We fit out garages for house builders and need a motor-driven roller garage door, made to measure for each opening.
We expect to take 4,000 a year, and the largest size below is the one to design for.

1. The largest opening is 4,500 mm wide and 2,700 mm from floor to soffit. The building has steelwork at both sides that can be welded to. Behind the opening the garage is 5,000 mm wide.
2. With the door open, cars need a clear way at least 3,750 mm wide and 2,000 mm high.
3. Front to back, the door may take up 400 mm at most, in any position. There are lamps and pipes behind it and a pavement in front.
4. From the street we want a wood-coloured slatted face, with the works hidden behind a matching face.
5. Closed, it must stand a wind of 300 Pa without the curtain leaving its guides.
6. It runs on 230 V single phase, opens within 30 s and manages three full cycles without a rest. In a power cut one person must be able to work it from inside.
7. It must stop and reverse on an obstacle, pressing with no more than 400 N. It must not fall if the drive fails.
8. A lift of 500 N from outside must not open it.
9. It stands in rain, with its face between -15 and +55 °C. It must close off draughts on a floor that is uneven by 5 mm.
10. Two fitters with a small hoist put it up, so no single lift may exceed 125 kg.
11. The works cost should stay below 1,200 euros at the largest size. Widths differ from door to door, so a new width must not need new tooling.

## Design

**What a 4.5 m opening asks for**

Posts and guides take 135 mm a side, which leaves 4,200 mm clear in a door 4,470 mm wide. Across that span, 300 Pa is the hardest load on the curtain: 630 N on each metre of guide. The drive has to lift the curtain's weight, and the safety brake has to hold it. The 400 mm depth limits the coil.

**A slat stiff enough to stay in its guide**

A light curtain of foam-filled sheet slats would need a smaller motor. It loses on wind. The slat I choose is a hollow 6063 extrusion, 18.9 mm deep with 1.3 mm walls, and I estimate that it bows about 190 mm at 300 Pa. A bow d draws each end in by 4d²/3L, here 11 mm. The same shape with 0.5 mm skins has 38% of the stiffness. It would bow about 490 mm and draw in 76 mm.

The curtain enters each guide by 52 mm. With 30 mm, a gust of 450 Pa (25 mm of draw-in) plus 6.5 mm of side play would pull a slat's end out.

The price is weight: about 107 kg by estimate, for 31 slats and a bottom slat at 77 mm pitch.

**A coil that the joints can follow**

The shaft is galvanised tube, 101.6 x 2 mm. With the weight of curtain and tube spread evenly, about 1,260 N over 4,400 mm, it sags 9 mm. A 70 x 2 tube would sag 26 mm.

The slats can't wind on the bare tube. Their joint line would lie at a radius of 56 mm, where each 77 mm slat has to turn 87° on the next, and the hooks allow 58°. Nylon collars start the joint line at 82 mm, where the turn is 56°. A 152 mm tube would also do this, but it weighs 11 kg more and gives the second layer no ramp. The collars' rims rise 13 mm in a turn, close to the 13.5 mm layer. The full coil is about 270 mm across.

**Lifting, holding and catching**

The curtain pulls 1,050 N at about 0.09 m, so 94 N m, or some 105 N m with friction. A bought 140 N m tubular motor fits inside the shaft, with its 30 mm head outside. The travel is 1,275°, or 3.54 turns: 24 s at 9 rpm. At 6 rpm it would take 35 s.

If the drive lets go, a bought 147 N m inertia brake at the other end locks the shaft. A 25 mm square stub floats 6 mm in its hub, which takes up error in the posts' spacing. A crank works the motor's worm by hand, with its handle grip starting 1.04 m above the floor.

**Arms that pull up and push down**

Straps would hang the curtain cheaply, but they can't push. Five rigid aluminium arms join the top slat to pins in the collars. Closed, they lean 50°, and a forced lift pushes through them against the braked shaft. The lever is about 0.10 m, so 500 N makes 51 N m.

The shaft sags in the middle and slackens the inner arms, so the two outer ones carry everything: about 980 N each at the motor's full torque. The back of their pocket is 2.0 mm thick and sees about 80 MPa in bending and tension. At the slat's 1.3 mm it would see about 176 MPa, above the alloy's yield of 170.

**Guides, funnels and the top stop**

Each guide is a 75 x 34 mm extrusion with brushes at its mouth. The screw heads sit in a chamber behind the running channel. Nylon end locks on alternate slats cover the joints above and below, so one pair stops three slats from drifting.

The bottom slat stays in the guides when the door is open. That costs about 75 mm of height, which the brief can spare, and the curtain's lower edge never has to find its way back in. Nylon funnels on the guides' tops lead the slats above it in again. If the upper limit fails, two stop blocks meet the entry rollers at a lift of 2,307 mm. The normal limit is about 2,270 mm.

**Hiding the head**

The fascia is four lengths of the same slat, so it matches and needs no die of its own. Its top edge hangs on a steel header, 80 x 40 x 2 mm. Its end screws pass through sleeves with 2 mm of room all round. Over 35 °C the 4,410 mm between them grows 1.8 mm an end.

An aluminium hood closes the coil off from below and behind. A flat steel stay from the header holds its middle.

**Sensing the floor**

A switch cord in the hollow EPDM floor seal reports an obstacle by radio. The controller is to stop the motor at every press, right down to the floor, and to reverse it as well. The floor presses the cord too, so a magnet on the guide and a reed in the bottom slat tell the controller not to reverse in the last 7 to 20 mm. The transmitter sends cord and reed separately, as one that muted the cord itself would also block the stop.

The magnet sits 20 mm lower than the closed door's reed. Level with it, the reed would close 27 to 40 mm up, and a child's hand fits under that. The 7 mm left at worst still covers the floor's 5 mm of unevenness.

**Making 4,000 doors in many widths**

- Slats, guides, arms and hangers are extruded and sawn, so a new width needs only a new saw length. Their walls are 1.3 mm or more.
- Posts, header and shaft are stock tube. Welded steel is coated after welding.
- End plates and cleats are laser-cut. One end plate serves motor and brake.
- Locks, collars and lead-ins are moulded with draft and thin, even walls. None depends on the door's width.
- The hood is punched and roll-formed, in two like lengths.
- Motor, brake, safety edge, brushes and fixings are bought.

**Putting it up**

Curtain and shaft go up separately, because 107 kg plus at least 29 kg of tube, motor and brake would break the 125 kg limit.

1. Weld and coat the posts, then fit guides, lead-ins and rollers.
2. Screw the header between the posts.
3. Rest the shaft on brackets under both heads and bolt it.
4. Feed the rolled curtain over the collars and down into the guides, then pin the arms.
5. Add stop blocks, transmitter, hood, fascia and controller.

**Check against the brief**

1. Opening: met, 4,470 mm wide and 2,662 mm high in 4,500 x 2,700 mm.
2. Clear way: met, 4,200 x about 2,270 mm against 3,750 x 2,000 mm.
3. Depth: met in still air, 341 mm from the screw heads to the hood's lip and 346 mm while the crank turns. Missed in an outward wind of 300 Pa, which bows the closed curtain about 180 mm past the guides' front. The buyer must say whether the 400 mm also counts in such a wind; if it does, the curtain needs a lift-out post in front of its middle for storms, as a slat stiff enough would be too heavy to lift or too thick to coil within the 400 mm.
4. Face: met, with the fascia cut from the curtain's slat stock, in the same paint.
5. Wind: to be tested. By estimate the curtain keeps 34 mm in the guide at its worst side. The fascia's lower edge is weak and bows onto the curtain well below 300 Pa, so it needs struts from the header down its back, still to be sized.
6. Drive: opening time met, 24 s of the 30 s allowed. Three cycles take 142 s, within the motor's four-minute rating; its heating is to be tested. Cranking effort is to be tested.
7. Safety: closing force to be tested, as the controller's circuit and software aren't designed yet. An obstacle lower than about 20 mm stops the door but may not reverse it. A hand stays held there, so the force there is to be tested too. The brake's 147 N m exceeds the 94 N m load; the catch itself is to be tested.
8. Forced lift: to be tested.
9. Weather: room for heat growth isn't shown yet. Even if the fascia is fitted near 20 °C, growth takes 1.8 of the 2 mm an end and leaves 0.2 mm for errors in drilling and in the posts' spacing, so its holes should become slots. The gaps of 15 mm at each side and 38 mm above need cover strips against draughts, which aren't in the model yet. Rain and sealing on an uneven floor are to be tested, the latter with the switch stopping the motor at the first touch.
10. Lifts: met, about 107 kg by estimate against 125 kg, to be weighed.
11. Cost: not costed; prices for stock and bought parts and the works' hours have to be added up against the 1,200 euros. Shared slat stock, stock tube, locks on alternate slats and like hood halves serve it.

One trade-off remains: the heavy curtain needs a large motor and brake. The hood's front lip may sag about 14 mm between its supports. That stays open, and the lip has to become deeper than its 12 mm.

The model doesn't have the storm post. If the buyer needs it, its section, its socket in the floor and its hold at the head have to be worked out.

design.py (build123d, millimetres) builds the pieces and their assembly, and ends with product, the parts list, where each made piece names the folder of its shop programs. Its other words: bodies: what moves as one, the first standing still; joins: how the copies of a body hold; joints: a tree, each at 0 in the pose drawn; holds_by: the pair that keeps a setting, or hand, or load; cables: drawn only; order: each copy with the way it comes from, and how far; show: about six seconds of the product at work; stands: false if it is held, hung or bolted down; mounted: what a wall, door or bench holds; set: formed after fitting; along: threaded on before the wire is fixed; beside: lies by the product; limp: a chain's hinge; in_place: wound, tied or threaded where it sits; yearly: how many are made in a year; spec: the ratings, loads, sizes and flows of such a product. Part 1 of 2:

FILE: design.py
"""Electric roller garage door, closed. x runs along the door, y into the garage, z up."""
from math import acos, asin, atan2, cos, degrees, dist, hypot, radians, sin, sqrt, tan

from build123d import *


# Frame
OPENING, HEIGHT = 4200, 2345  # between the guides; floor to fascia
GUIDE_W, GUIDE_D, GUIDE_WALL, GUIDE_H = 75, 34, 2.5, HEIGHT - 2
CHAMBER, MOUTH, BRUSH_AT = 6, 25, 5.5  # chamber for the screws' heads, gap between the lips, brush from the mouth
CHANNEL = GUIDE_W - CHAMBER - 2 * GUIDE_WALL
BRUSH_SQUEEZE = 0.8  # how far the curtain bends the pile
GUIDE_LINES = (16, 30)  # grooves in the face, from the mouth
GUIDE_SCREWS, FIXING_D, ACCESS_D = [120 + 420 * k for k in range(6)], 7, 13
POST, POST_WALL, POST_R, POST_H = 60, 3, 5, 2654
POST_X = OPENING / 2 + GUIDE_W  # the post's inner face
NUT_HOLE, NUT_L, NUT_SINK, NUT_PLAIN = {5: 7, 6: 9}, {5: 11, 6: 13}, 1.2, 5  # countersunk rivet nuts as set, by thread
TAB_W, TAB_H, TAB_T, TAB_LAP = 32, 44, 3, 13
TABS = [90 + 500 * k for k in range(5)] + [2310]
PLATE_X, PLATE_T, PLATE_RIM = POST_X + 25, 5, 5  # the end plates stand on the posts' backs, and a rim beyond the hood
LEAD_WALL, LEAD_RAMP, LEAD_SCREW, LEAD_TONGUE = 2.5, 40, 50, 10  # funnel on each guide
LEAD_NOSE, LEAD_FLARE, LEAD_R = (13.2, 1.8), (15.6, 13.5), 1.8  # the round edges of its lips
HEADER_W, HEADER_H, HEADER_WALL, CLEAT_T = 80, 40, 2, 5  # joins the posts and stiffens the fascia
HEADER_L, CLEAT_HOLES = 2 * (POST_X - CLEAT_T), [(y, POST_H - 64) for y in (17, 43)]
INNER_NUTS = [(GUIDE_D / 2, z) for z in (*GUIDE_SCREWS, GUIDE_H + LEAD_SCREW)] + CLEAT_HOLES
HOOD, HOOD_T, HOOD_R, HOOD_CORNER, HOOD_LIP = 150, 1, 2, 60, 12  # guards the coil from below and behind; HOOD is from the shaft's axis
HOOD_L, HOOD_Y, SPLICE_W = PLATE_X - 8, POST + 2, 72  # two like lengths, riveted to a splice
STAY_W, STAY_T, STAY_R, STAY_LAP, STAY_TAIL = 20, 3, 6, 30, 10  # welded on the header; holds the hood's middle back from the coil
NOTCH_X, NOTCH_Y = HOOD_L / 2 - 24, (100, 222)  # for cable, limit adjusters and eye
BRACKET_W, BRACKET_T, BRACKET_L, BRACKET_HOLE = 16, 5, 28, 20  # welded to the end plates

# Curtain
PITCH, SLATS = 77, 31
ENGAGED = 52  # in each guide; a wind of 450 Pa draws each end in by 25
SLAT_L = OPENING + 2 * ENGAGED
WALL = 1.3  # the extruded, double-walled kind of slat
CREST, CREST_Z, FRONT_R = 13.4, 35, 90  # convex face, from the line of the joints
HOLLOW, BACK_R = 2, 95  # concave face
BEAD, HOOK, POCKET = 1.9, 2.2, 4.2  # radii: counter-hook, inside of the hook, inside of the pocket
HEEL = POCKET + WALL  # the slat's back
PORT, PORT_D = (-5.4, PITCH / 2), 2.3  # screw port
HANG_Y = (GUIDE_D + CREST - HEEL) / 2  # line of the joints
JOINTS = [80 + PITCH * k for k in range(SLATS + 1)]
BOTTOM_Z, BOTTOM_WALL, BOTTOM_BACK = JOINTS[0] - PITCH, 1.6, 3  # the thick back wall carries the stop blocks
SEAL_H, SEAL_W, SEAL_WALL, SEAL_Y = 20, 15, 1.6, -3  # drawn free; the curtain's weight folds it to half
EDGE_D, EDGE_Z, EDGE_L = 5, 4.2, SLAT_L - 4  # the safety edge's switch, in the seal's tip
SENDER_X, SENDER_SCREWS, SENDER_EAR, SENDER_HOLE = 1950, (-58, 58), 3, 6  # its transmitter, on the bottom slat's back
REED, MAGNET = (25, 8, 5), (25, 12, 7)  # in the bottom slat and on the guide's back; just above the floor they keep the edge from reversing the motor
REED_X, REED_Z, MAGNET_Z = OPENING / 2 + 23, 35, 15  # the reed closes 27 to 40 above the magnet
LOCK_T, LOCK_H, LOCK_RAMP = 2.5, 5.5, 12  # plate and glide rib of the end locks
BOTTOM_PORT, BOTTOM_LOCK_H = (0.4, 44), 53
STOP_D, STOP_H, STOP_FLOOR, STOP_X, STOP_Z = 24, 28, 3, OPENING / 2 - 20, 35
FASCIA_L = 2 * (POST_X + POST - LOCK_H)
FASCIA = [HEIGHT + 5 + PITCH * k for k in range(4)]
FASCIA_X, FASCIA_SCREW = POST_X + POST / 2, 36
SPACER_D, SPACER_L, SPACER_HOLE = 8, 19, 12  # each screw clamps a sleeve, and the slat grows in the sun under its washer
HANGERS, HANGER_W, HANGER_T, HANGER_RIVET = [1050 * k for k in range(-2, 3)], 40, 1.6, 26  # on the header, in the fascia's top hook
HANGER_Z = FASCIA[-1] + PITCH

# Shaft and drive
SHAFT_D, SHAFT_WALL, SHAFT_L = 101.6, 2, 2 * PLATE_X - 80
SHAFT_Y, SHAFT_Z = HANG_Y + 135, HEIGHT + HOOD
COIL_R, LAYER, PIN_R = 82, 13.5, 79  # start of the coil, its rise in one turn, circle of the arm pins
ARM_W, ARM_EYE, PIN_D = 100, 6.2, 8
ARM_WALL, ARM_TOE, ARM_TOE_AT = 2, 2.7, -19  # back of the arm's pocket; radius and angle of its toe, which clears the slat's hook
ARMS = [950 * k for k in range(-2, 3)]
COLLAR_W, COLLAR_HUB, COLLAR_RIVET, COLLAR_BOSS = 20, 36, 28, SHAFT_D / 2 + 4.5
ARM_GAP = ARM_W / 2 + 0.7
COLLARS = [x + dx for x in ARMS for dx in (-ARM_GAP - COLLAR_W, ARM_GAP)]
PIN_FLOAT = 0.7  # at the head and at the clip
PIN_GRIP = 2 * (ARM_GAP + COLLAR_W + PIN_FLOAT)
PIN_L, PIN_HEAD_D, PIN_HEAD_H, PIN_CLIP_D, PIN_CLIP_W = PIN_GRIP + 4, 12, 2.5, 7, 0.95  # groove for a DIN 6799 7 clip
MOTOR_D, MOTOR_L, HEAD, HEAD_T, HEAD_BOLTS = 59, 650, 116, 30, 56  # 59 mm tubular motor with override head
RING_D, RING_L, SQUARE, WORM_Y, WORM_HEX = 63, 44, 20, 45, 7  # limit ring, output square and override socket of the motor
WHEEL_D, WHEEL_W, WEB = SHAFT_D - 2 * SHAFT_WALL - 0.6, 30, 3
ADAPTER_W, ADAPTER_WALL, ADAPTER_ARM, ADAPTER_TAP = 50, 6, 11, 12
CROWN_X, ADAPTER_X = (SHAFT_L - WHEEL_W) / 2, PLATE_X - MOTOR_L - ADAPTER_W / 2 - 1
WHEEL_SCREWS, WHEEL_PILOT = (0, 90, 180, 270), 12
STUB, STUB_FLOAT, HUB_D = 25, 6, 44  # the square stub floats in the hub of the safety brake, which has the size of the motor's head
PLUG_L, PLUG_BOLTS = 120, [(25, 0), (95, 90)]  # cross bolts through shaft, plug and stub: from the shaft's end, and angle
STUB_OUT = PLATE_X - STUB_FLOAT - SHAFT_L / 2
ROLLER_D, ROLLER_BORE, ROLLER_L = 30, 15, 50
ROLLER_Y, ROLLER_Z = HANG_Y + HEEL + ROLLER_D / 2 + 1, HEIGHT + 24
AXLE_D, AXLE_HOLE, AXLE_L, JOURNAL_D = 18, 18.3, POST + GUIDE_W, ROLLER_BORE - 0.5  # the axle passes through both walls of the post
AXLE_GROOVE = AXLE_L + ROLLER_L + 1.2
AXLE_TOP, CLIP_D, CLIP_W = AXLE_GROOVE + 5, 12, 1.35  # groove for a DIN 6799 12 clip
EYE_DROP, EYE_W, EYE_H, EYE_WIRE = 270, 29, 67, 7  # the loop's centre line, its lowest point under the shaft
CRANK_D, CRANK_R, CRANK_TAIL, CRANK_THROW = 10, 20, 20, 110
CRANK_RUNS = [(CRANK_TAIL, -180), (20, -30), (29.3, 30), (950, -90), (CRANK_THROW - 2 * CRANK_R, 90), (130, 0)]  # straight, then bend
GRIP_D, GRIP_BORE, GRIP_L, GRIPS = 22, CRANK_D + 1, 110, [(0, 0, -1000), (-CRANK_THROW, 0, -1175)]  # they turn on shank and handle

# Controller, on the back of the right post
CASE_W, CASE_H, CASE_D, CASE_WALL, CASE_Z, CASE_SHIFT = 100, 214, 41, 2.5, 1500, 20
CASE_SCREWS = [(CASE_SHIFT, y) for y in (-86, 86)]
LID_SCREWS, LID_PILOT = (CASE_W - 10, CASE_H - 10), 12
BUTTON, BUTTON_D, GLAND_Z, GLAND_HOLE = (-26, -15), 12, 18, 16.3
BOARD_W, BOARD_H, BOARD_T, BOARD_HOLES, STANDOFF = 86, 150, 1.6, (76, 140), 9
BOARD_Z = CASE_D - CASE_WALL - STANDOFF
TERMINAL_X, TERMINAL_Y, TERMINAL_PITCH, BUTTON_PLUG = -28, 68, 7.5, (24, -60)  # neutral is the first pole of both terminals
EARTH_AT, EARTH_HOLE, LUG_T, LUG_L = (35, -84), 11, 0.8, 16  # the frame's earth stud stands through the case's floor, and takes both earth wires
CLIPS, CLIP_STEM, CABLE_D, CABLE_Y = [CASE_Z + 250 + 500 * k for k in range(-3, 2)], 6.5, 8, POST + 7  # cable clips on the post

DRAFT = 0.6  # of the mouldings
PILOT, CLEAR, M5_CLEAR, M6_CLEAR = 3.9, 5, 5.5, 6.6  # holes for 4.8 tapping screws and rivets, M5 and M6
SLOPE = tan(radians(DRAFT))
UP = (Align.CENTER, Align.CENTER, Align.MIN)
DOWN = (Align.CENTER, Align.CENTER, Align.MAX)


def polar(r, angle, about=(0, 0)):
    return about[0] + r * cos(radians(angle)), about[1] + r * sin(radians(angle))


def belt(rounds):
    """The face inside a line that runs anticlockwise from round to round: (x, y, radius), negative if hollow."""
    runs = []
    for (*a, ra), (*b, rb) in zip(rounds, rounds[1:] + rounds[:1]):
        way = degrees(atan2(b[1] - a[1], b[0] - a[0]) - asin(round((rb - ra) / dist(a, b), 9)))
        runs.append((polar(ra, way - 90, a), polar(rb, way - 90, b), way))
    with BuildSketch() as section:
        with BuildLine():
            for (start, end, way), following in zip(runs, runs[1:] + runs[:1]):
                if dist(start, end) > 0.001:
                    Line(start, end)
                TangentArc(end, following[0], tangent=polar(1, way))
        make_face()
    return section.sketch


# The joint: the hook of one slat hangs on the counter-hook in the pocket of the next, and turns about it.
TROUGH, TROUGH_R = polar((BEAD + POCKET) / 2, -22), (POCKET - BEAD) / 2
POCKET_ROUNDS = [(-POCKET - WALL / 2, -2, WALL / 2), (0, 0, -POCKET), (*TROUGH, -TROUGH_R), (0, 0, BEAD),
                 (*TROUGH, TROUGH_R + WALL), (0, 0, HEEL)]
HOOK_ROUNDS = [(1.2 - HOOK, PITCH - 5.5, -1.2), (0, PITCH, -HOOK), (*polar(HOOK + WALL / 2, -12, (0, PITCH)), WALL / 2),
               (0, PITCH, HOOK + WALL), (-HOOK - WALL - 0.5, PITCH - 3.4, -0.5), (-4.9, PITCH - 5.2, 1.2)]
FRONT, BACK = (FRONT_R - CREST, CREST_Z), (BACK_R - HOLLOW, PITCH / 2)
SHOULDER = PITCH - 9.5


def slat_section():
    with BuildSketch() as void:
        with Locations((0, SHOULDER / 2)):
            Rectangle(2 * CREST, SHOULDER)
        with Locations(FRONT):
            Circle(FRONT_R - WALL, mode=Mode.INTERSECT)
        with Locations(BACK):
            Circle(BACK_R + WALL, mode=Mode.SUBTRACT)
        Circle(HEEL, mode=Mode.SUBTRACT)
        with Locations(PORT):
            Circle(PORT_D / 2 + WALL, mode=Mode.SUBTRACT)
        fillet([v for v in void.vertices() if abs(v.X) < CREST - WALL - 0.1], 0.5)
    with BuildSketch() as section:
        add(belt([*POCKET_ROUNDS, (*BACK, -BACK_R), (0.4, SHOULDER - 0.5, 1.8), *HOOK_ROUNDS, (*FRONT, FRONT_R)]))
        add(void.sketch, mode=Mode.SUBTRACT)
        with Locations(PORT):
            Circle(PORT_D / 2, mode=Mode.SUBTRACT)
            Rectangle(3, 1.5, align=(Align.MAX, Align.CENTER), mode=Mode.SUBTRACT)
    return section.sketch


def make_slat(length=SLAT_L):
    with BuildPart() as slat:
        extrude(Plane.YZ * slat_section(), length / 2, both=True)
    return slat.part


def make_fascia_slat():
    return make_slat(FASCIA_L)


def make_drilled_fascia_slat():
    with BuildPart() as slat:
        add(make_fascia_slat())
        with BuildSketch(Plane.XZ):
            with Locations((-FASCIA_X, FASCIA_SCREW), (FASCIA_X, FASCIA_SCREW)):
                Circle(SPACER_HOLE / 2)
        extrude(amount=2 * CREST, both=True, mode=Mode.SUBTRACT)
    return slat.part


def hanger_section():
    """Drawn about its bead; the ledge lies on the header, the leg on the header's face."""
    r, ledge = HANGER_T / 2, POST_H - HANGER_Z
    return belt([(0, 0, BEAD), (HEEL - HANGER_T - 1, ledge - 0.7, -1), (HEEL - r, -HANGER_RIVET - 7, r), (HEEL + 0.4, ledge - 0.4, -0.4),
                 (HEEL + 8, ledge + r, r), (*TROUGH, -TROUGH_R)])


def make_fascia_hanger():
    with BuildPart() as hanger:
        extrude(Plane.YZ * hanger_section(), HANGER_W / 2, both=True)
        with Locations(Pos(0, HEEL, -HANGER_RIVET) * Rot(90, 0, 0)):
            Cylinder(CLEAR / 2, 4 * HANGER_T, mode=Mode.SUBTRACT)
    return hanger.part


def bottom_slat_section():
    foot, inside = SEAL_H - BOTTOM_Z, HEEL - BOTTOM_BACK
    with BuildSketch() as void:
        with Locations((inside, foot + 5.3)):
            Rectangle(2 * CREST, SHOULDER - foot - 5.3, align=(Align.MAX, Align.MIN))
        with Locations(FRONT):
            Circle(FRONT_R - BOTTOM_WALL, mode=Mode.INTERSECT)
        with Locations(BOTTOM_PORT):
            Circle(PORT_D / 2 + WALL, mode=Mode.SUBTRACT)
        fillet([v for v in void.vertices() if v.X > BOTTOM_WALL - CREST + 0.1], 0.5)
    with BuildSketch() as section:
        add(belt([(-10.4, foot + 1.5, 1.5), (HEEL - 1.5, foot + 1.5, 1.5), (HEEL - 2, SHOULDER - 0.4, 2), *HOOK_ROUNDS, (*FRONT, FRONT_R)]))
        add(void.sketch, mode=Mode.SUBTRACT)
        with Locations(BOTTOM_PORT):
            Circle(PORT_D / 2, mode=Mode.SUBTRACT)
            Rectangle(3, 1.5, align=(Align.MAX, Align.CENTER), mode=Mode.SUBTRACT)
        with Locations((SEAL_Y, foot)):  # slot for the seal
            Rectangle(4, 4, mode=Mode.SUBTRACT)
            with Locations((0, 2.6)):
                RectangleRounded(8, 2.2, 0.5, mode=Mode.SUBTRACT)
    return section.sketch


def sender_holes():
    return [(SENDER_X, SENDER_HOLE), *[(SENDER_X + x, PORT_D) for x in SENDER_SCREWS]]


def make_bottom_slat():
    with BuildPart() as slat:
        extrude(Plane.YZ * bottom_slat_section(), SLAT_L / 2, both=True)
        with Locations(*[Pos(x, HEEL, STOP_Z - BOTTOM_Z) * Rot(-90, 0, 0) for x in (-STOP_X, STOP_X)]):
            Cylinder(NUT_HOLE[6] / 2, BOTTOM_BACK, align=DOWN, mode=Mode.SUBTRACT)
            Cone(NUT_HOLE[6] / 2, NUT_HOLE[6] / 2 + NUT_SINK, NUT_SINK, align=DOWN, mode=Mode.SUBTRACT)
        for x, d in sender_holes():
            with Locations(Pos(x, HEEL, STOP_Z - BOTTOM_Z) * Rot(-90, 0, 0)):
                Cylinder(d / 2, BOTTOM_BACK, align=DOWN, mode=Mode.SUBTRACT)
    return slat.part


def seal_section():
    """The stem presses the switch in the tip, then folds while the motor stops. The T-foot slides in its slot with play."""
    half, r = SEAL_W / 2, SEAL_WALL + 1
    outline = belt([(0, half, half), (half - r, SEAL_H - r, r), (r - half, SEAL_H - r, r)])
    with BuildSketch() as voids:
        offset(outline, -SEAL_WALL)
        Rectangle(1.2, 2 * SEAL_H, mode=Mode.SUBTRACT)
        with Locations((0, EDGE_Z)):
            Circle(EDGE_D / 2 + 1.3, mode=Mode.SUBTRACT)
        fillet([v for v in voids.vertices() if abs(v.X) < 1 or v.Y < EDGE_Z], 0.4)
    with BuildSketch() as section:
        add(outline)
        add(voids.sketch, mode=Mode.SUBTRACT)
        with Locations((0, EDGE_Z)):
            Circle(EDGE_D / 2 + 0.1, mode=Mode.SUBTRACT)
        with Locations((0, SEAL_H + 1)):
            Rectangle(3.2, 2)
        with Locations((0, SEAL_H + 2.4)):
            RectangleRounded(7.2, 1.6, 0.5)
    return section.sketch


def make_floor_seal():
    with BuildPart() as seal:
        extrude(Plane.YZ * seal_section(), SLAT_L / 2, both=True)
    return seal.part


def glide_rib(section, reach):
    """Runs on the guide's web; both ends are ramps."""
    with BuildPart() as rib:
        extrude(Pos(0, 0, LOCK_T) * section, LOCK_H - LOCK_T, taper=2)
        with BuildSketch(Plane.YZ):
            Polygon((-reach, LOCK_T), (reach, LOCK_T), (reach - LOCK_RAMP, LOCK_H), (LOCK_RAMP - reach, LOCK_H), align=None)
        extrude(amount=2 * CREST, both=True, mode=Mode.INTERSECT)
    return rib.part


def make_end_lock():
    """Covers the joints above and below its slat; two pegs bear on the slat's back wall. Fits either end."""
    half, crest = PITCH / 2, FRONT_R - CREST + 0.6
    rib = glide_rib(SlotArc(CenterArc((crest, 0), FRONT_R - 1.8, 158, 44), 2), half - 5)
    with BuildPart() as lock:
        with BuildSketch():
            add(belt([(0, -half, 4.6), (BACK[0], 0, -BACK_R), (0, half, 4.6), (crest + 6, 0, FRONT_R + 6)]))
        extrude(amount=LOCK_T)
        add(rib)
        for side in (-1, 1):
            with Locations(polar(BACK_R + WALL + 2.1, 180 + 9 * side, (BACK[0], 0))):
                Cone(1.8, 2, 8, align=DOWN)
        with Locations((PORT[0], 0)):
            Cylinder(1.6, LOCK_T, align=UP, mode=Mode.SUBTRACT)
    return lock.part


def make_bottom_lock():
    """Stays in the guide when the door is open, and shuts the seal's slot. The notch passes the edge's lead. Fits either end."""
    rib = glide_rib(Pos(-8.5, 0) * SlotOverall(BOTTOM_LOCK_H - 3, 2, rotation=90), BOTTOM_LOCK_H / 2 - 2)
    with BuildPart() as lock:
        with BuildSketch():
            with Locations((SEAL_Y, 0)):
                RectangleRounded(16.5, BOTTOM_LOCK_H, 2)
                with GridLocations(1, BOTTOM_LOCK_H, 1, 2):
                    SlotOverall(17, 3, rotation=90, mode=Mode.SUBTRACT)
        extrude(amount=LOCK_T)
        add(rib)
        with Locations((BOTTOM_PORT[0], 0)):
            with GridLocations(1, 28, 1, 2):
                Cone(1.8, 2, 8, align=DOWN)
            Cylinder(1.6, LOCK_T, align=UP, mode=Mode.SUBTRACT)
    return lock.part


def make_stop_block():
    """A cup with its rim on z = 0; its floor is bolted to the bottom slat."""
    with BuildPart() as stop:
        Cone(STOP_D / 2, STOP_D / 2 - STOP_H * SLOPE, STOP_H, align=UP)
        Cone(STOP_D / 2 - 2.6, STOP_D / 2 - 3, STOP_H - STOP_FLOOR, align=UP, mode=Mode.SUBTRACT)
        fillet(stop.edges().filter_by(GeomType.CIRCLE).sort_by(SortBy.RADIUS)[0], 1.5)
        Cylinder(M6_CLEAR / 2, STOP_H, align=UP, mode=Mode.SUBTRACT)
    return stop.part


def arm_section():
    """The shaft sags away from the curtain, so the two outer arms carry all of it: their pocket is thicker than a slat's."""
    root, neck, heel = 8, PITCH - 7.7, POCKET + ARM_WALL
    pocket = [*POCKET_ROUNDS[:-2], (*polar(heel - ARM_TOE, ARM_TOE_AT), ARM_TOE), (0, 0, heel)]
    with BuildSketch() as section:
        add(belt([*pocket, (3.2, root, -2), (3.2, neck, -2), (0, PITCH, ARM_EYE), (-3.2, neck, -2), (-3.2, root, -2), (0, 0, HEEL)]))
        with Locations((0, PITCH)):
            Circle(PIN_D / 2 + 0.2, mode=Mode.SUBTRACT)
    return section.sketch


def make_locking_arm():
    with BuildPart() as arm:
        extrude(Plane.YZ * arm_section(), ARM_W / 2, both=True)
    return arm.part


def make_arm_pin():
    with BuildPart() as pin:
        Cylinder(PIN_HEAD_D / 2, PIN_HEAD_H, align=DOWN)
        Cylinder(PIN_D / 2, PIN_L, align=UP)
        chamfer(pin.edges().sort_by(Axis.Z)[-1], 0.6)
        with BuildSketch(Plane.XY.offset(PIN_GRIP)):
            Circle(PIN_D)
            Circle(PIN_CLIP_D / 2, mode=Mode.SUBTRACT)
        extrude(amount=PIN_CLIP_W, mode=Mode.SUBTRACT)
    return pin.part


def guide_section():
    """The mouth lies at x = 0, the back toward +x."""
    left = (Align.MIN, Align.CENTER)
    inside = GUIDE_D - 2 * GUIDE_WALL
    with BuildSketch() as section:
        RectangleRounded(GUIDE_W, GUIDE_D, 1.5, align=left)
        with Locations((CHANNEL + GUIDE_WALL, 0)):
            RectangleRounded(CHAMBER, inside, 1, align=left, mode=Mode.SUBTRACT)
        with Locations((2 * BRUSH_AT, 0)):
            RectangleRounded(CHANNEL - 2 * BRUSH_AT, inside, 1, align=left, mode=Mode.SUBTRACT)
        Rectangle(CHANNEL, MOUTH, align=left, mode=Mode.SUBTRACT)
        fillet([v for v in section.vertices() if abs(abs(v.Y) - MOUTH / 2) < 0.01], 0.8)
        with Locations((BRUSH_AT, 0)):  # grooves for the brushes
            Rectangle(3.2, MOUTH + 3, mode=Mode.SUBTRACT)
            with GridLocations(1, MOUTH + 3.8, 1, 2):
                RectangleRounded(5.2, 1.2, 0.4, mode=Mode.SUBTRACT)
        with Locations(*[(x, side * (GUIDE_D / 2 + 1.5)) for x in GUIDE_LINES for side in (-1, 1)]):
            Circle(2, mode=Mode.SUBTRACT)
    return section.sketch


def make_guide():
    with BuildPart() as guide:
        extrude(guide_section(), GUIDE_H)
        with Locations(*[Pos(CHANNEL, 0, z) * Rot(0, 90, 0) for z in GUIDE_SCREWS]):
            Cylinder(FIXING_D / 2, GUIDE_W - CHANNEL, align=UP, mode=Mode.SUBTRACT)
            Cylinder(ACCESS_D / 2, GUIDE_WALL, align=UP, mode=Mode.SUBTRACT)
    return guide.part

def make_brush():
    with BuildPart() as brush:
        with BuildSketch():
            with Locations((0, MOUTH / 2 + 1.9)):
                RectangleRounded(5.2, 1.2, 0.4)
            with Locations((0, MOUTH / 2 + 1.5)):
                Rectangle(2.8, MOUTH / 2 + 1.5 - (CREST + HEEL) / 2 + BRUSH_SQUEEZE, align=(Align.CENTER, Align.MAX))
        extrude(amount=GUIDE_H)
    return brush.part


def post_nuts(side):
    """Where each rivet nut enters, its way and its thread; the post's inner face looks toward -side."""
    nuts = [((-side * POST / 2, y, z), (side, 0, 0), 6) for y, z in INNER_NUTS]
    nuts += [((0, 0, z + FASCIA_SCREW), (0, 1, 0), 5) for z in FASCIA[::2]]
    return nuts + [((0, POST, CASE_Z + y), (0, -1, 0), 5) for _, y in CASE_SCREWS if side > 0]

def post_holes(side):
    """For the roller axle and the cable clips."""
    holes = [((s * POST / 2, ROLLER_Y, ROLLER_Z), (-s, 0, 0), AXLE_HOLE) for s in (-1, 1)]
    return holes + [((-CASE_SHIFT, POST, z), (0, -1, 0), CLIP_STEM) for z in CLIPS if side > 0]


def make_post(side):
    with BuildPart() as post:
        with BuildSketch():
            with Locations((0, POST / 2)):
                RectangleRounded(POST, POST, POST_R)
                RectangleRounded(POST - 2 * POST_WALL, POST - 2 * POST_WALL, POST_R - POST_WALL, mode=Mode.SUBTRACT)
        extrude(amount=POST_H)
        for at, way, d in post_nuts(side):
            with Locations(Plane(at, z_dir=way)):
                Cylinder(NUT_HOLE[d] / 2, POST_WALL, align=UP, mode=Mode.SUBTRACT)
                Cone(NUT_HOLE[d] / 2 + NUT_SINK, NUT_HOLE[d] / 2, NUT_SINK, align=UP, mode=Mode.SUBTRACT)
        for at, way, d in post_holes(side):
            with Locations(Plane(at, z_dir=way)):
                Cylinder(d / 2, POST_WALL, align=UP, mode=Mode.SUBTRACT)
    return post.part


def make_left_post():
    return make_post(-1)


def make_right_post():
    return make_post(1)


def make_tab():
    with BuildPart() as tab:
        with BuildSketch():
            SlotOverall(TAB_H, TAB_W, rotation=90)
        extrude(amount=TAB_T)
    return tab.part


def make_header():
    with BuildPart() as header:
        with BuildSketch(Plane.YZ):
            RectangleRounded(HEADER_W, HEADER_H, 2 * HEADER_WALL)
            RectangleRounded(HEADER_W - 2 * HEADER_WALL, HEADER_H - 2 * HEADER_WALL, HEADER_WALL, mode=Mode.SUBTRACT)
        extrude(amount=HEADER_L / 2, both=True)
        with Locations(*[Plane(at, z_dir=(0, 1, 0)) for at in header_holes()]):
            Cylinder(CLEAR / 2, HEADER_WALL, align=UP, mode=Mode.SUBTRACT)
    return header.part


def header_holes():
    return [(x, -HEADER_W / 2, HANGER_Z - HANGER_RIVET - POST_H + HEADER_H / 2) for x in HANGERS]


def make_cleat():
    """Shuts an end of the header; its top front corner is the origin."""
    with BuildPart() as cleat:
        with BuildSketch():
            Rectangle(HEADER_W, 2 * HEADER_H, align=(Align.MIN, Align.MAX))
            with Locations(*[(y, z - POST_H) for y, z in CLEAT_HOLES]):
                Circle(FIXING_D / 2, mode=Mode.SUBTRACT)
        extrude(amount=CLEAT_T)
    return cleat.part


def make_end_plate():
    """Drawn about the shaft; it takes either the motor or the safety brake."""
    half = HOOD + PLATE_RIM
    with BuildPart() as plate:
        with BuildSketch() as outline:
            with Locations((half, 0)):
                Rectangle(SHAFT_Y + half - POST, 2 * half, align=(Align.MAX, Align.CENTER))
            chamfer(outline.vertices().group_by(Axis.X)[-1].sort_by(Axis.Y)[0], HOOD_CORNER)
            fillet(outline.vertices(), 4)
            with GridLocations(HEAD_BOLTS, HEAD_BOLTS, 2, 2):
                Circle(4.5, mode=Mode.SUBTRACT)
        extrude(amount=PLATE_T)
    return plate.part


def make_bracket():
    """Its bearing face lies on x = 0, its welded end on z = 0."""
    with BuildPart() as bracket:
        Box(BRACKET_T, BRACKET_W, BRACKET_L, align=(Align.MAX, Align.CENTER, Align.MIN))
        with Locations(radial(BRACKET_HOLE, 0, 0)):
            Cylinder(2.5, BRACKET_T, align=DOWN, mode=Mode.SUBTRACT)  # tapped M5
    return bracket.part


# About the shaft: the middle lines of hood and splice, and the brackets (place, and the way they face) for the hood and under each head.
SKIN, LAP = HOOD - HOOD_T / 2, HOOD + HOOD_T / 2
HOOD_LINE = [(HOOD_Y - SHAFT_Y, HOOD_LIP - SKIN), (HOOD_Y - SHAFT_Y, -SKIN), (SKIN - HOOD_CORNER, -SKIN), (SKIN, HOOD_CORNER - SKIN),
             (SKIN, SKIN), (SKIN + HOOD_LIP, SKIN)]
SPLICE_LINE = [(HOOD_Y + 5 - SHAFT_Y, -LAP), (HOOD - HOOD_CORNER, -LAP), (LAP, HOOD_CORNER - HOOD), (LAP, HOOD - HOOD_LIP)]
HOOD_SEATS = [(HOOD_Y + 18 - SHAFT_Y, HOOD_T - HOOD, -90), (HOOD - HOOD_T, -73, 0), (HOOD - HOOD_T, 125, 0)]
HEAD_SEATS = [(s * HEAD_BOLTS / 2, -HEAD / 2 - 0.5, 90) for s in (-1, 1)]


def seats(places, side):
    return [Plane.YZ.location * Pos(y, z, side * PLATE_X) * Rot(0, 0, a) * Rot(90 + 90 * side, 0, 0) for y, z, a in places]


def hood_holes(x):
    return [Plane.YZ.location * Pos(y, z, side * x) * Rot(0, 0, a) * Rot(0, 90, 0) for side in (-1, 1) for y, z, a in HOOD_SEATS]


STAY_SEAT, STAY_Y, STAY_Z = hood_holes(0)[-1], HOOD - HOOD_T - STAY_T / 2, POST_H + STAY_T / 2 - SHAFT_Z
STAY_LINE = [(HEADER_W - STAY_LAP - SHAFT_Y, STAY_Z), (STAY_Y, STAY_Z), (STAY_Y, STAY_SEAT.position.Z - STAY_TAIL)]


def folded_sheet(line, length, holes_at):
    with BuildPart() as sheet:
        with BuildSketch(Plane.YZ):
            with BuildLine():
                FilletPolyline(*line, radius=HOOD_R + HOOD_T / 2)
            trace(line_width=HOOD_T)
        extrude(amount=length / 2, both=True)
        with Locations(*hood_holes(holes_at)):
            Cylinder(M6_CLEAR / 2, 6 * HOOD_T, mode=Mode.SUBTRACT)
    return sheet.part


def make_hood():
    with BuildPart() as hood:
        add(folded_sheet(HOOD_LINE, HOOD_L, PLATE_X / 2 - BRACKET_HOLE))
        with BuildSketch(Plane.XY.offset(-HOOD)):
            with Locations((NOTCH_X, NOTCH_Y[0] - SHAFT_Y)):
                RectangleRounded(40, NOTCH_Y[1] - NOTCH_Y[0], 5, align=Align.MIN)
        extrude(amount=HOOD_T, mode=Mode.SUBTRACT)
    return hood.part


def make_hood_splice():
    """Laps both lengths of the hood, and covers the notch of the left one."""
    with BuildPart() as splice:
        add(folded_sheet(SPLICE_LINE, SPLICE_W, BRACKET_HOLE))
        with Locations(STAY_SEAT):
            Cylinder(M6_CLEAR / 2, 6 * HOOD_T, mode=Mode.SUBTRACT)
    return splice.part


def make_hood_stay():
    """Reaches over the coil; one screw clamps both lengths of the hood between its leg and the splice."""
    with BuildPart() as stay:
        with BuildSketch(Plane.YZ):
            with BuildLine():
                FilletPolyline(*STAY_LINE, radius=STAY_R)
            trace(line_width=STAY_T)
        extrude(amount=STAY_W / 2, both=True)
        with Locations(STAY_SEAT):
            Cylinder(2.5, STAY_T, align=DOWN, mode=Mode.SUBTRACT)  # tapped M5
    return stay.part


def lead_cheek(inset):
    """The ramp that leads the end locks onto the guide's web, smaller all round by inset."""
    top = GUIDE_W - CHANNEL + 0.5 - inset
    rounds = [(*LEAD_NOSE, 1), (*LEAD_FLARE, 1), (22, 27, -10)]  # the hollow clears the roller axle
    outline = belt([*rounds, (0, LEAD_SCREW, 9), *[(-x, y, r) for x, y, r in rounds[::-1]]])
    with BuildPart() as cheek:
        extrude(offset(outline, -inset, mode=Mode.PRIVATE) if inset else outline, top, taper=DRAFT)
        with BuildSketch(Plane.YZ):
            Polygon((0, top), (LEAD_RAMP, LEAD_WALL - inset), (2 * LEAD_RAMP, LEAD_WALL - inset), (2 * LEAD_RAMP, top + 1), (0, top + 1), align=None)
        extrude(amount=GUIDE_D, both=True, mode=Mode.SUBTRACT)
    return cheek.part


def lead_tongues():
    """They bear on the inside of the guide's walls."""
    return [Pos(s * (GUIDE_D / 2 - GUIDE_WALL - 1.5), LEAD_R - LEAD_TONGUE / 2) * SlotCenterToCenter(LEAD_TONGUE, 2.8, rotation=90) for s in (-1, 1)]


def make_lead_in():
    """Its back lies on the post at z = 0, and its flared lips on the guide's top at y = 0. Fits either side."""
    cheek, pocket, tongues = lead_cheek(0), lead_cheek(LEAD_WALL), lead_tongues()
    with BuildPart() as funnel:
        add(cheek)
        add(pocket, mode=Mode.SUBTRACT)
        with BuildSketch():
            for s in (-1, 1):
                SlotArc(Edge.make_line((s * LEAD_NOSE[0], LEAD_NOSE[1]), (s * LEAD_FLARE[0], LEAD_FLARE[1])), 2 * LEAD_R)
        extrude(amount=GUIDE_W, taper=DRAFT)
        for tongue in tongues:
            extrude(Pos(0, 0, GUIDE_W - CHANNEL + 1.2) * tongue, CHANNEL - 2 * BRUSH_AT - 2.4, taper=DRAFT)
        with Locations((0, LEAD_SCREW)):
            Cylinder(M6_CLEAR / 2, LEAD_WALL, align=UP, mode=Mode.SUBTRACT)
    return funnel.part


def make_roller_axle():
    with BuildPart() as axle:
        Cylinder(AXLE_D / 2, AXLE_L, align=UP)
        Cylinder(JOURNAL_D / 2, AXLE_TOP, align=UP)
        chamfer(axle.edges().sort_by(Axis.Z)[-1], 0.5)
        with BuildSketch(Plane.XY.offset(AXLE_GROOVE)):
            Circle(AXLE_D)
            Circle(CLIP_D / 2, mode=Mode.SUBTRACT)
        extrude(amount=CLIP_W, mode=Mode.SUBTRACT)
    return axle.part


def make_entry_roller():
    return ring(ROLLER_D, ROLLER_BORE, ROLLER_L)


def shaft_holes():
    """Along the shaft, angle round it from the arm pins, and size."""
    holes = [(x + COLLAR_RIVET, 180, CLEAR) for x in COLLARS] + [(CROWN_X, a, CLEAR) for a in WHEEL_SCREWS]
    holes += [(x - SHAFT_L / 2, a + turn, M6_CLEAR) for x, a in PLUG_BOLTS for turn in (0, 180)]
    return holes + [(ADAPTER_X, a, M6_CLEAR) for a in WHEEL_SCREWS]


def radial(z, angle, r):
    return Rot(0, 0, angle) * Pos(r, 0, z) * Rot(0, 90, 0)


def make_shaft():
    with BuildPart() as shaft:
        Cylinder(SHAFT_D / 2, SHAFT_L)
        Cylinder(SHAFT_D / 2 - SHAFT_WALL, SHAFT_L, mode=Mode.SUBTRACT)
        for z, angle, d in shaft_holes():
            with Locations(radial(z, angle, SHAFT_D / 2)):
                Cylinder(d / 2, 4 * SHAFT_WALL, mode=Mode.SUBTRACT)
    return shaft.part


def make_collar():
    """Its rim rises by one layer in a turn, so that the second layer runs onto the first."""
    bore, hub = SHAFT_D / 2 + 0.3, SHAFT_D / 2 + 3.4
    rim = [polar(COIL_R - 7.5 + (LAYER - 0.5) * a / 360, a) for a in range(30, 391, 60)]
    with BuildPart() as collar:
        with BuildSketch() as outline:
            with BuildLine():
                for k in (0, 2, 4):
                    ThreePointArc(rim[k:k + 3])
                Line(rim[-1], rim[0])
            make_face()
            fillet(outline.vertices().group_by(Axis.X)[-1] + outline.vertices().group_by(Axis.X)[-2], 4)
        extrude(amount=COLLAR_W, taper=DRAFT)
        with BuildSketch(Plane.XY.offset(COLLAR_W)) as pockets:
            offset(outline.sketch, -2.8)
            Circle(hub, mode=Mode.SUBTRACT)
            with PolarLocations(COIL_R, 8):
                Rectangle(COIL_R, 1.8, mode=Mode.SUBTRACT)
            with Locations((PIN_R, 0)):
                Circle(PIN_D / 2 + 3, mode=Mode.SUBTRACT)
            fillet([v for v in pockets.vertices() if hypot(v.X, v.Y) < hub + 1], 1.2)
        extrude(amount=WEB - COLLAR_W, taper=DRAFT, mode=Mode.SUBTRACT)
        with Locations((0, 0, COLLAR_W)):
            Cone(hub, hub - (COLLAR_HUB - COLLAR_W) * SLOPE, COLLAR_HUB - COLLAR_W, align=UP)
        with BuildSketch(Plane.XY.offset(WEB)):  # flat under the rivet's head
            with Locations((-SHAFT_D / 2, 0)):
                Rectangle(2 * (COLLAR_BOSS - SHAFT_D / 2 + (COLLAR_RIVET - WEB) * SLOPE), 12)
        extrude(amount=COLLAR_HUB - WEB, taper=DRAFT)
        Cone(bore + COLLAR_HUB * SLOPE, bore, COLLAR_HUB, align=UP, mode=Mode.SUBTRACT)
        with Locations((PIN_R, 0)):
            Cone(PIN_D / 2 + 0.2, PIN_D / 2 + 0.2 + COLLAR_W * SLOPE, COLLAR_W, align=UP, mode=Mode.SUBTRACT)
        with Locations(radial(COLLAR_RIVET, 180, SHAFT_D / 2)):
            Cylinder(CLEAR / 2, 12, mode=Mode.SUBTRACT)
    return collar.part


def make_crown():
    """A ribbed wheel that fits in the shaft and takes four screws; it runs on the motor's limit ring."""
    with BuildPart() as crown:
        Cone(WHEEL_D / 2 - WHEEL_W / 2 * SLOPE, WHEEL_D / 2, WHEEL_W / 2, align=DOWN)
        with BuildSketch(Plane.XY.offset(-WHEEL_W / 2)) as pockets:
            Circle(WHEEL_D / 2 - 3)
            Circle(RING_D / 2 + 3.2, mode=Mode.SUBTRACT)
            with PolarLocations(0, 2, 45, 180):
                Rectangle(WHEEL_D, 2.2, mode=Mode.SUBTRACT)
            fillet(pockets.vertices(), 1.5)
        extrude(amount=(WHEEL_W - WEB) / 2, taper=DRAFT, mode=Mode.SUBTRACT)
        fillet(crown.edges().group_by(Axis.Z)[-2], 0.8)
        with BuildSketch(Plane.XY.offset(-WHEEL_W / 2)):
            Circle(RING_D / 2 + 0.3)
        extrude(amount=WHEEL_W / 2, taper=DRAFT, mode=Mode.SUBTRACT)
        mirror(about=Plane.XY)
        with Locations(*[radial(0, a, WHEEL_D / 2 - 1) for a in WHEEL_SCREWS]):
            Cylinder(4.8, 14, align=DOWN)
        with Locations(*[radial(0, a, WHEEL_D / 2) for a in WHEEL_SCREWS]):
            Cone(PILOT / 2 - WHEEL_PILOT * SLOPE, PILOT / 2, WHEEL_PILOT, align=DOWN, mode=Mode.SUBTRACT)
        with BuildSketch():  # key for the groove of the limit ring
            with PolarLocations(RING_D / 2, 1, 45):
                Rectangle(2.8, 3.6)
        extrude(amount=WHEEL_W / 2, both=True, taper=DRAFT)
    return crown.part


def adapter_section(square):
    with BuildSketch() as section:
        with PolarLocations(0, 2, 0, 180):
            Rectangle(SHAFT_D, ADAPTER_ARM)
        Circle(WHEEL_D / 2, mode=Mode.INTERSECT)
        Rectangle(square + 2 * ADAPTER_WALL, square + 2 * ADAPTER_WALL)
        fillet(section.vertices(), 2)
        RectangleRounded(square + 0.4, square + 0.4, 1, mode=Mode.SUBTRACT)
    return section.sketch


def make_drive_adapter():
    with BuildPart() as adapter:
        extrude(adapter_section(SQUARE), ADAPTER_W / 2, both=True)
        with Locations(*[radial(0, a, WHEEL_D / 2) for a in WHEEL_SCREWS]):
            Cylinder(3, ADAPTER_TAP, align=DOWN, mode=Mode.SUBTRACT)  # tapped M6
            Cylinder(2.5, ADAPTER_TAP + 3, align=DOWN, mode=Mode.SUBTRACT)
    return adapter.part


def make_idle_plug():
    """Plug and stub are drawn from the shaft's end."""
    with BuildPart() as plug:
        extrude(adapter_section(STUB), PLUG_L)
        with Locations(*[radial(z, a, 0) for z, a in PLUG_BOLTS]):
            Cylinder(M6_CLEAR / 2, SHAFT_D, mode=Mode.SUBTRACT)
    return plug.part


def make_stub_axle():
    with BuildPart() as stub:
        with BuildSketch(Plane.XY.offset(-STUB_OUT)):
            RectangleRounded(STUB, STUB, 1)
        extrude(amount=STUB_OUT + PLUG_L)
        with Locations(*[radial(z, a, 0) for z, a in PLUG_BOLTS]):
            Cylinder(M6_CLEAR / 2, STUB, mode=Mode.SUBTRACT)
    return stub.part


def make_crank():
    """The hook's centre is the origin."""
    with BuildPart() as crank:
        with BuildLine(Plane.XZ) as path:
            at, heading = (-CRANK_R, -CRANK_TAIL), 90
            for run, bend in CRANK_RUNS:
                Line(at, end := polar(run, heading, at))
                if bend:
                    at = polar(2 * CRANK_R * sin(radians(abs(bend) / 2)), heading + bend / 2, end)
                    TangentArc(end, at, tangent=polar(1, heading))
                    heading += bend
        with BuildSketch(Plane.XY.offset(-CRANK_TAIL)):
            with Locations((-CRANK_R, 0)):
                Circle(CRANK_D / 2)
        sweep(path=path.wire())
        chamfer([e for f in crank.faces().filter_by(GeomType.PLANE) for e in f.edges()], 0.5)
    return crank.part


def make_crank_grip():
    return ring(GRIP_D, GRIP_BORE, GRIP_L)


def make_case():
    """Its rim lies on z = 0, its floor on top."""
    floor = CASE_D - CASE_WALL
    with BuildPart() as case:
        with BuildSketch():
            RectangleRounded(CASE_W, CASE_H, 5)
        extrude(amount=CASE_D, taper=DRAFT)
        with BuildSketch():
            RectangleRounded(CASE_W - 2 * CASE_WALL, CASE_H - 2 * CASE_WALL, 2.5)
        extrude(amount=floor, taper=DRAFT, mode=Mode.SUBTRACT)
        fillet(case.edges().group_by(Axis.Z)[-1], 2.5)
        fillet(case.edges().filter_by_position(Axis.Z, floor - 0.1, floor + 0.1), 1)
        with GridLocations(*LID_SCREWS, 2, 2):
            Cone(3.6, 4, floor, align=UP)
            Cone(1.2, 1.2 - LID_PILOT * SLOPE, LID_PILOT, align=UP, mode=Mode.SUBTRACT)
            with Locations((0, 0, LID_PILOT + 2)):
                Cone(1.8, 2.2, CASE_D - LID_PILOT - 2, align=UP, mode=Mode.SUBTRACT)
        with Locations((0, 0, BOARD_Z)):
            with GridLocations(*BOARD_HOLES, 2, 2):
                Cone(3, 3.2, STANDOFF, align=UP)
                Cone(1.2, 1.2 - STANDOFF * SLOPE, STANDOFF, align=UP, mode=Mode.SUBTRACT)
        with Locations(*[(*at, floor) for at in CASE_SCREWS]):
            Cylinder(M5_CLEAR / 2, CASE_WALL, align=UP, mode=Mode.SUBTRACT)
        with Locations((*EARTH_AT, floor)):
            Cylinder(EARTH_HOLE / 2, CASE_WALL, align=UP, mode=Mode.SUBTRACT)
        with Locations(Pos(0, 0, GLAND_Z) * Rot(90, 0, 0)):  # for M16 glands
            Cylinder(GLAND_HOLE / 2, CASE_H, mode=Mode.SUBTRACT)
    return case.part


def make_lid():
    with BuildPart() as lid:
        with BuildSketch():
            RectangleRounded(CASE_W, CASE_H, 5)
        extrude(amount=-CASE_WALL)
        fillet(lid.edges().group_by(Axis.Z)[0], 1)
        with BuildSketch():  # ribs that locate it in the case
            with GridLocations(CASE_W - 2 * CASE_WALL - 2, 1, 2, 1):
                Rectangle(1.5, CASE_H - 24)
            with GridLocations(1, CASE_H - 2 * CASE_WALL - 2, 1, 2):
                Rectangle(CASE_W - 24, 1.5)
        extrude(amount=3, taper=2)
        with Locations(BUTTON):
            Cylinder(BUTTON_D / 2 + 0.1, 10, mode=Mode.SUBTRACT)
        with GridLocations(*LID_SCREWS, 2, 2):
            Cylinder(1.6, 10, mode=Mode.SUBTRACT)
    return lid.part


def make_board():
    with BuildPart() as board:
        with BuildSketch():
            Rectangle(BOARD_W, BOARD_H)
            with GridLocations(*BOARD_HOLES, 2, 2):
                Circle(1.6, mode=Mode.SUBTRACT)
        extrude(amount=BOARD_T)
    return board.part


# Bought parts. The motor's pieces are drawn from the back of its head, with the tube toward -z.
def make_motor():
    with BuildPart() as motor:
        with BuildSketch():
            RectangleRounded(HEAD, HEAD, 6)
        extrude(amount=-HEAD_T)
        Cylinder(MOTOR_D / 2 - 2, MOTOR_L, align=DOWN)
        with Locations((0, 0, -MOTOR_L)):
            Cylinder(MOTOR_D / 2, MOTOR_L - HEAD_T - RING_L - 0.2, align=UP)
        with GridLocations(HEAD_BOLTS, HEAD_BOLTS, 2, 2):
            Cylinder(4, 18, align=DOWN, mode=Mode.SUBTRACT)
        with Locations((0, 0, -MOTOR_L)):
            Cylinder(12.05, 20, align=UP, mode=Mode.SUBTRACT)
        with Locations(Pos(WORM_Y, 0, -HEAD_T / 2) * Rot(90, 0, 0)):
            Cylinder(6.05, HEAD, mode=Mode.SUBTRACT)
        with Locations(*[Pos(x, -HEAD / 2, -HEAD_T / 2) * Rot(90, 0, 0) for x in (-12, 12)]):  # limit adjusters
            Cylinder(3, 4, align=DOWN, mode=Mode.SUBTRACT)
    return motor.part


def make_motor_output():
    with BuildPart() as output:
        with Locations((0, 0, -MOTOR_L - 1)):
            Cylinder(12, 20.9, align=UP)
            Box(SQUARE, SQUARE, ADAPTER_W - 0.2, align=DOWN)
            Cylinder(8, ADAPTER_W + 5, align=DOWN)
        fillet(output.edges().filter_by(Axis.Z).filter_by(lambda e: e.length > 40), 1)
        with BuildSketch(Plane.XY.offset(-MOTOR_L - 1.1 - ADAPTER_W)):
            Circle(9)
            Circle(CLIP_D / 2, mode=Mode.SUBTRACT)
        extrude(amount=-CLIP_W, mode=Mode.SUBTRACT)
    return output.part


def make_limit_ring():
    with BuildPart() as limit:
        with BuildSketch(Plane.XY.offset(-HEAD_T - 0.1)):
            Circle(RING_D / 2)
            Circle(MOTOR_D / 2 - 1.95, mode=Mode.SUBTRACT)
            with PolarLocations(RING_D / 2, 1, 45):
                Rectangle(3.5, 4, mode=Mode.SUBTRACT)
        extrude(amount=-RING_L)
    return limit.part


def make_motor_worm():
    with BuildPart() as worm:
        with BuildSketch():
            Circle(6)
            RegularPolygon(WORM_HEX / 2 + 0.05, 6, major_radius=False, mode=Mode.SUBTRACT)
        extrude(amount=HEAD / 2 + 0.5, both=True)
    return worm.part

def make_safety_brake():
    """The idle end's bearing. Pawls inside lock the hub to the housing when the shaft overspeeds."""
    with BuildPart() as brake:
        with BuildSketch():
            RectangleRounded(HEAD, HEAD, 20)
            Circle(HUB_D / 2 + 0.05, mode=Mode.SUBTRACT)
        extrude(amount=HEAD_T)
        with GridLocations(HEAD_BOLTS, HEAD_BOLTS, 2, 2):
            Cylinder(4, 18, align=UP, mode=Mode.SUBTRACT)
    return brake.part


def make_brake_hub():
    with BuildPart() as hub:
        with BuildSketch(Plane.XY.offset(1)):
            Circle(HUB_D / 2)
            Rectangle(STUB + 0.2, STUB + 0.2, mode=Mode.SUBTRACT)
        extrude(amount=HEAD_T - 1)
    return hub.part


def make_edge_transmitter():
    with BuildPart() as sender:
        Box(100, 30, 20, align=UP)
        fillet(sender.edges().group_by(Axis.Z)[-1], 3)
        with BuildSketch():
            SlotCenterToCenter(2 * SENDER_SCREWS[1], 12)
            with Locations(*[(x, 0) for x in SENDER_SCREWS]):
                Circle(1.6, mode=Mode.SUBTRACT)
        extrude(amount=SENDER_EAR)
    return sender.part

def make_remote():
    with BuildPart() as remote:
        with BuildSketch():
            RectangleRounded(35, 60, 10)
        extrude(amount=12)
        with Locations((0, 10, 12)):
            Cylinder(8, 1, align=UP)
    return remote.part


def make_override_eye():
    with BuildPart() as eye:
        with BuildSketch(Plane.XY.offset(HEAD / 2 + 0.5)):
            RegularPolygon(WORM_HEX / 2, 6, major_radius=False)
        extrude(amount=-HEAD - 1)
        with Locations((0, 0, HEAD / 2 + 0.5)):
            Cylinder(2, 12, align=DOWN, mode=Mode.SUBTRACT)
        with Locations((0, 0, -HEAD / 2 - 0.5)):
            Cylinder(5.5, EYE_DROP - EYE_H - HEAD / 2, align=DOWN)
        with BuildSketch(Plane.YZ):
            with Locations((0, EYE_H / 2 - EYE_DROP)):
                SlotOverall(EYE_H + EYE_WIRE, EYE_W + EYE_WIRE, rotation=90)
                SlotOverall(EYE_H - EYE_WIRE, EYE_W - EYE_WIRE, rotation=90, mode=Mode.SUBTRACT)
        extrude(amount=EYE_WIRE / 2, both=True)
    return eye.part


def make_gland():
    with BuildPart() as gland:
        add(hexagon(19, 3.5))
        Cylinder(8, 8, align=DOWN)
        Cylinder(7.6, 6, align=UP)
        with Locations((0, 0, 5.5)):
            Cylinder(10.6, 19.5, align=UP)
        fillet(gland.edges().sort_by(Axis.Z)[-1], 3)
        Cylinder(CABLE_D / 2, 60, mode=Mode.SUBTRACT)
    return gland.part


def make_button():
    with BuildPart() as button:
        Cone(8, 7, 2, align=UP)
        Cylinder(4.5, 4, align=UP)
        Cylinder(BUTTON_D / 2, 13, align=DOWN)
        with GridLocations(4, 1, 2, 1):
            Box(2, 0.6, 19, align=DOWN)
    return button.part


def make_earth_lug():
    with BuildPart() as lug:
        with BuildSketch():
            Circle(5)
            Rectangle(4, LUG_L, align=(Align.CENTER, Align.MIN))
            Circle(2.65, mode=Mode.SUBTRACT)
        extrude(amount=LUG_T)
        with Locations(Pos(0, LUG_L, 2) * Rot(90, 0, 0)):
            Cylinder(2, 6, align=UP)
            Cylinder(1.2, 6, align=UP, mode=Mode.SUBTRACT)
    return lug.part


def make_earth_stud():
    with BuildPart() as stud:
        Cylinder(3.25, 0.8, align=UP)
        Cylinder(2.5, 20, align=UP)
    return stud.part


def make_cable_clip():
    with BuildPart() as part:
        Cylinder(CLIP_STEM / 2 - 0.1, POST_WALL + 0.1, align=DOWN)
        with Locations((0, 0, -POST_WALL - 0.1)):
            Cone(CLIP_STEM / 2 - 0.8, CLIP_STEM / 2 + 0.4, 4, align=DOWN)
        Box(3.2, 10, 10, align=DOWN, mode=Mode.SUBTRACT)
        Box(10, 10, 2, align=UP)
        with Locations(Pos(0, 0, CABLE_Y - POST) * Rot(90, 0, 0)):
            Cylinder(CABLE_D / 2 + 1.5, 10)
            Cylinder(CABLE_D / 2, 10, mode=Mode.SUBTRACT)
    return part.part


def blind_rivet(grip, d=4.8):
    with BuildPart() as rivet:
        Cone(d, 3, 1.5, align=UP)
        Cylinder(d / 2, grip + 4, align=DOWN)
        with Locations((0, 0, -grip)):
            Cylinder(d / 2 + 1, 2.5, align=DOWN)
    return rivet.part


def rivet_nut(d):
    r = NUT_HOLE[d] / 2
    with BuildPart() as nut:
        Cone(r, r + NUT_SINK, NUT_SINK, align=DOWN)
        Cylinder(r, NUT_L[d], align=DOWN)
        with Locations((0, 0, -POST_WALL)):
            Cylinder(r + 1.2, 1.5, align=DOWN)
        Cylinder(d / 2, NUT_L[d], align=DOWN, mode=Mode.SUBTRACT)
        Cylinder(d / 2 + 0.2, NUT_PLAIN, align=DOWN, mode=Mode.SUBTRACT)
    return nut.part


def toothed_washer(outside, bore, height):
    with BuildPart() as washer:
        add(ring(outside, bore, height))
        with PolarLocations(outside / 2, 8):
            Box(outside / 5, outside / 8, 3 * height, mode=Mode.SUBTRACT)
    return washer.part


def ring(outside, bore, height):
    with BuildPart() as part:
        Cylinder(outside / 2, height, align=UP)
        Cylinder(bore / 2, height, align=UP, mode=Mode.SUBTRACT)
    return part.part


def hexagon(flats, height, bore=0):
    with BuildPart() as part:
        with BuildSketch():
            RegularPolygon(flats / 2, 6, major_radius=False)
            if bore:
                Circle(bore / 2, mode=Mode.SUBTRACT)
        extrude(amount=height)
    return part.part


def bolt(d, length, flats, head):
    return hexagon(flats, head) + Cylinder(d / 2, length, align=DOWN)


def screw(d, length, head_d, head_h):
    with BuildPart() as part:
        Cylinder(head_d / 2, head_h, align=UP)
        fillet(part.edges().sort_by(Axis.Z)[-1], head_d / 6)
        Cylinder(d / 2, length, align=DOWN)
        with Locations((0, 0, head_h)):
            with PolarLocations(0, 2, 0, 180):
                Box(head_d / 2, d / 5, head_h, mode=Mode.SUBTRACT)
    return part.part


def clip(groove, outside, thickness):
    return ring(outside, groove, thickness) - Pos(outside / 2, 0, 0) * Box(outside, 0.85 * groove, 3 * thickness)


# How the curtain winds. Link 0 is the locking arm, link 1 the top slat; angles lie in the y-z plane.
def corner(a, b, opposite):
    return degrees(acos((a * a + b * b - opposite * opposite) / (2 * a * b)))


RADII = [PIN_R] + [sqrt(COIL_R ** 2 + k * LAYER * PITCH / radians(180)) for k in range(1, SLATS + 2)]
TOP = (HANG_Y - SHAFT_Y, JOINTS[-1] - SHAFT_Z)
PIN_ANGLE = degrees(atan2(TOP[1], TOP[0])) % 360 - corner(hypot(*TOP), PIN_R, PITCH)
PIN = polar(PIN_R, PIN_ANGLE, (SHAFT_Y, SHAFT_Z))
ARM_LEAN = degrees(asin((PIN[0] - HANG_Y) / PITCH))
ENTRY, OPEN, STEPS = (HANG_Y, ROLLER_Z + 12), 1275, 85  # where the curtain turns into the guides; the upper limit, in degrees


def wound(turn):
    """Every joint's angle when the shaft has turned so far: a link lies on the coil, or runs to the guides."""
    angle, leans = PIN_ANGLE - turn, []
    at = polar(PIN_R, angle, (SHAFT_Y, SHAFT_Z))
    for inner, outer in zip(RADII, RADII[1:]):
        free = degrees(asin((at[0] - HANG_Y) / max(PITCH, dist(at, ENTRY))))
        leans.append(max(free, 90 - angle + corner(inner, PITCH, outer)))
        at, angle = polar(PITCH, 270 - leans[-1], at), angle + corner(inner, outer, PITCH)
    if not turn:
        leans = [ARM_LEAN] + [0] * SLATS
    turned = [turn, leans[0] - ARM_LEAN, *leans[1:], 0]
    return {"wind": turn, **{f"joint {k}": round(a - b, 3) for k, (a, b) in enumerate(zip(turned, turned[1:]))}}


# Places
SIDES = (-1, 1)
ACROSS = Plane.YZ.location  # a piece's z along the door
AXIS = Pos(0, SHAFT_Y, SHAFT_Z) * ACROSS
TURNING = AXIS * Rot(0, 0, PIN_ANGLE)
FLIP = Rot(0, 180, 0)
MOTOR_AT, ROTOR_AT = AXIS * Pos(0, 0, PLATE_X), TURNING * Pos(0, 0, PLATE_X)
WORM = (PLATE_X - HEAD_T / 2, SHAFT_Y + WORM_Y, SHAFT_Z)
LOCKS = ([Pos(s * SLAT_L / 2, HANG_Y, z + PITCH / 2) * ACROSS * Rot(90 - 90 * s, 0, 0) for z in JOINTS[:SLATS:2] for s in SIDES]
         + [Pos(s * FASCIA_L / 2, -HEEL, z + PITCH / 2) * ACROSS * Rot(90 - 90 * s, 0, 0) for z in FASCIA[::2] for s in SIDES])
GUIDES = [Pos(s * OPENING / 2, GUIDE_D / 2, 0) * Rot(0, 0, 90 - 90 * s) for s in SIDES]
BOTTOM_LOCKS = [Pos(s * SLAT_L / 2, HANG_Y, BOTTOM_Z + BOTTOM_PORT[1]) * ACROSS * Rot(90 - 90 * s, 0, 0) for s in SIDES]
LEAD_INS = [Plane((s * POST_X, GUIDE_D / 2, GUIDE_H), x_dir=(0, -s, 0), z_dir=(-s, 0, 0)).location for s in SIDES]
BOX = Pos(0, SHAFT_Y, SHAFT_Z)
NUTS = [(Pos(s * FASCIA_X, 0, 0) * Plane(at, z_dir=-Vector(way)).location, d) for s in SIDES for at, way, d in post_nuts(s)]
AXLES = [Pos(s * (POST_X + POST), ROLLER_Y, ROLLER_Z) * Rot(0, -90 * s, 0) for s in SIDES]
STOPS = [Pos(s * STOP_X, HANG_Y + HEEL, STOP_Z) * Rot(-90, 0, 0) for s in SIDES]
SENDER = Pos(SENDER_X, HANG_Y + HEEL, STOP_Z) * Rot(-90, 0, 0)
REED_AT = Pos(REED_X, HANG_Y + HEEL - BOTTOM_BACK, REED_Z) * Rot(90, 0, 0)
PINS = [TURNING * Pos(PIN_R, 0, x - PIN_FLOAT) for x in COLLARS[::2]]
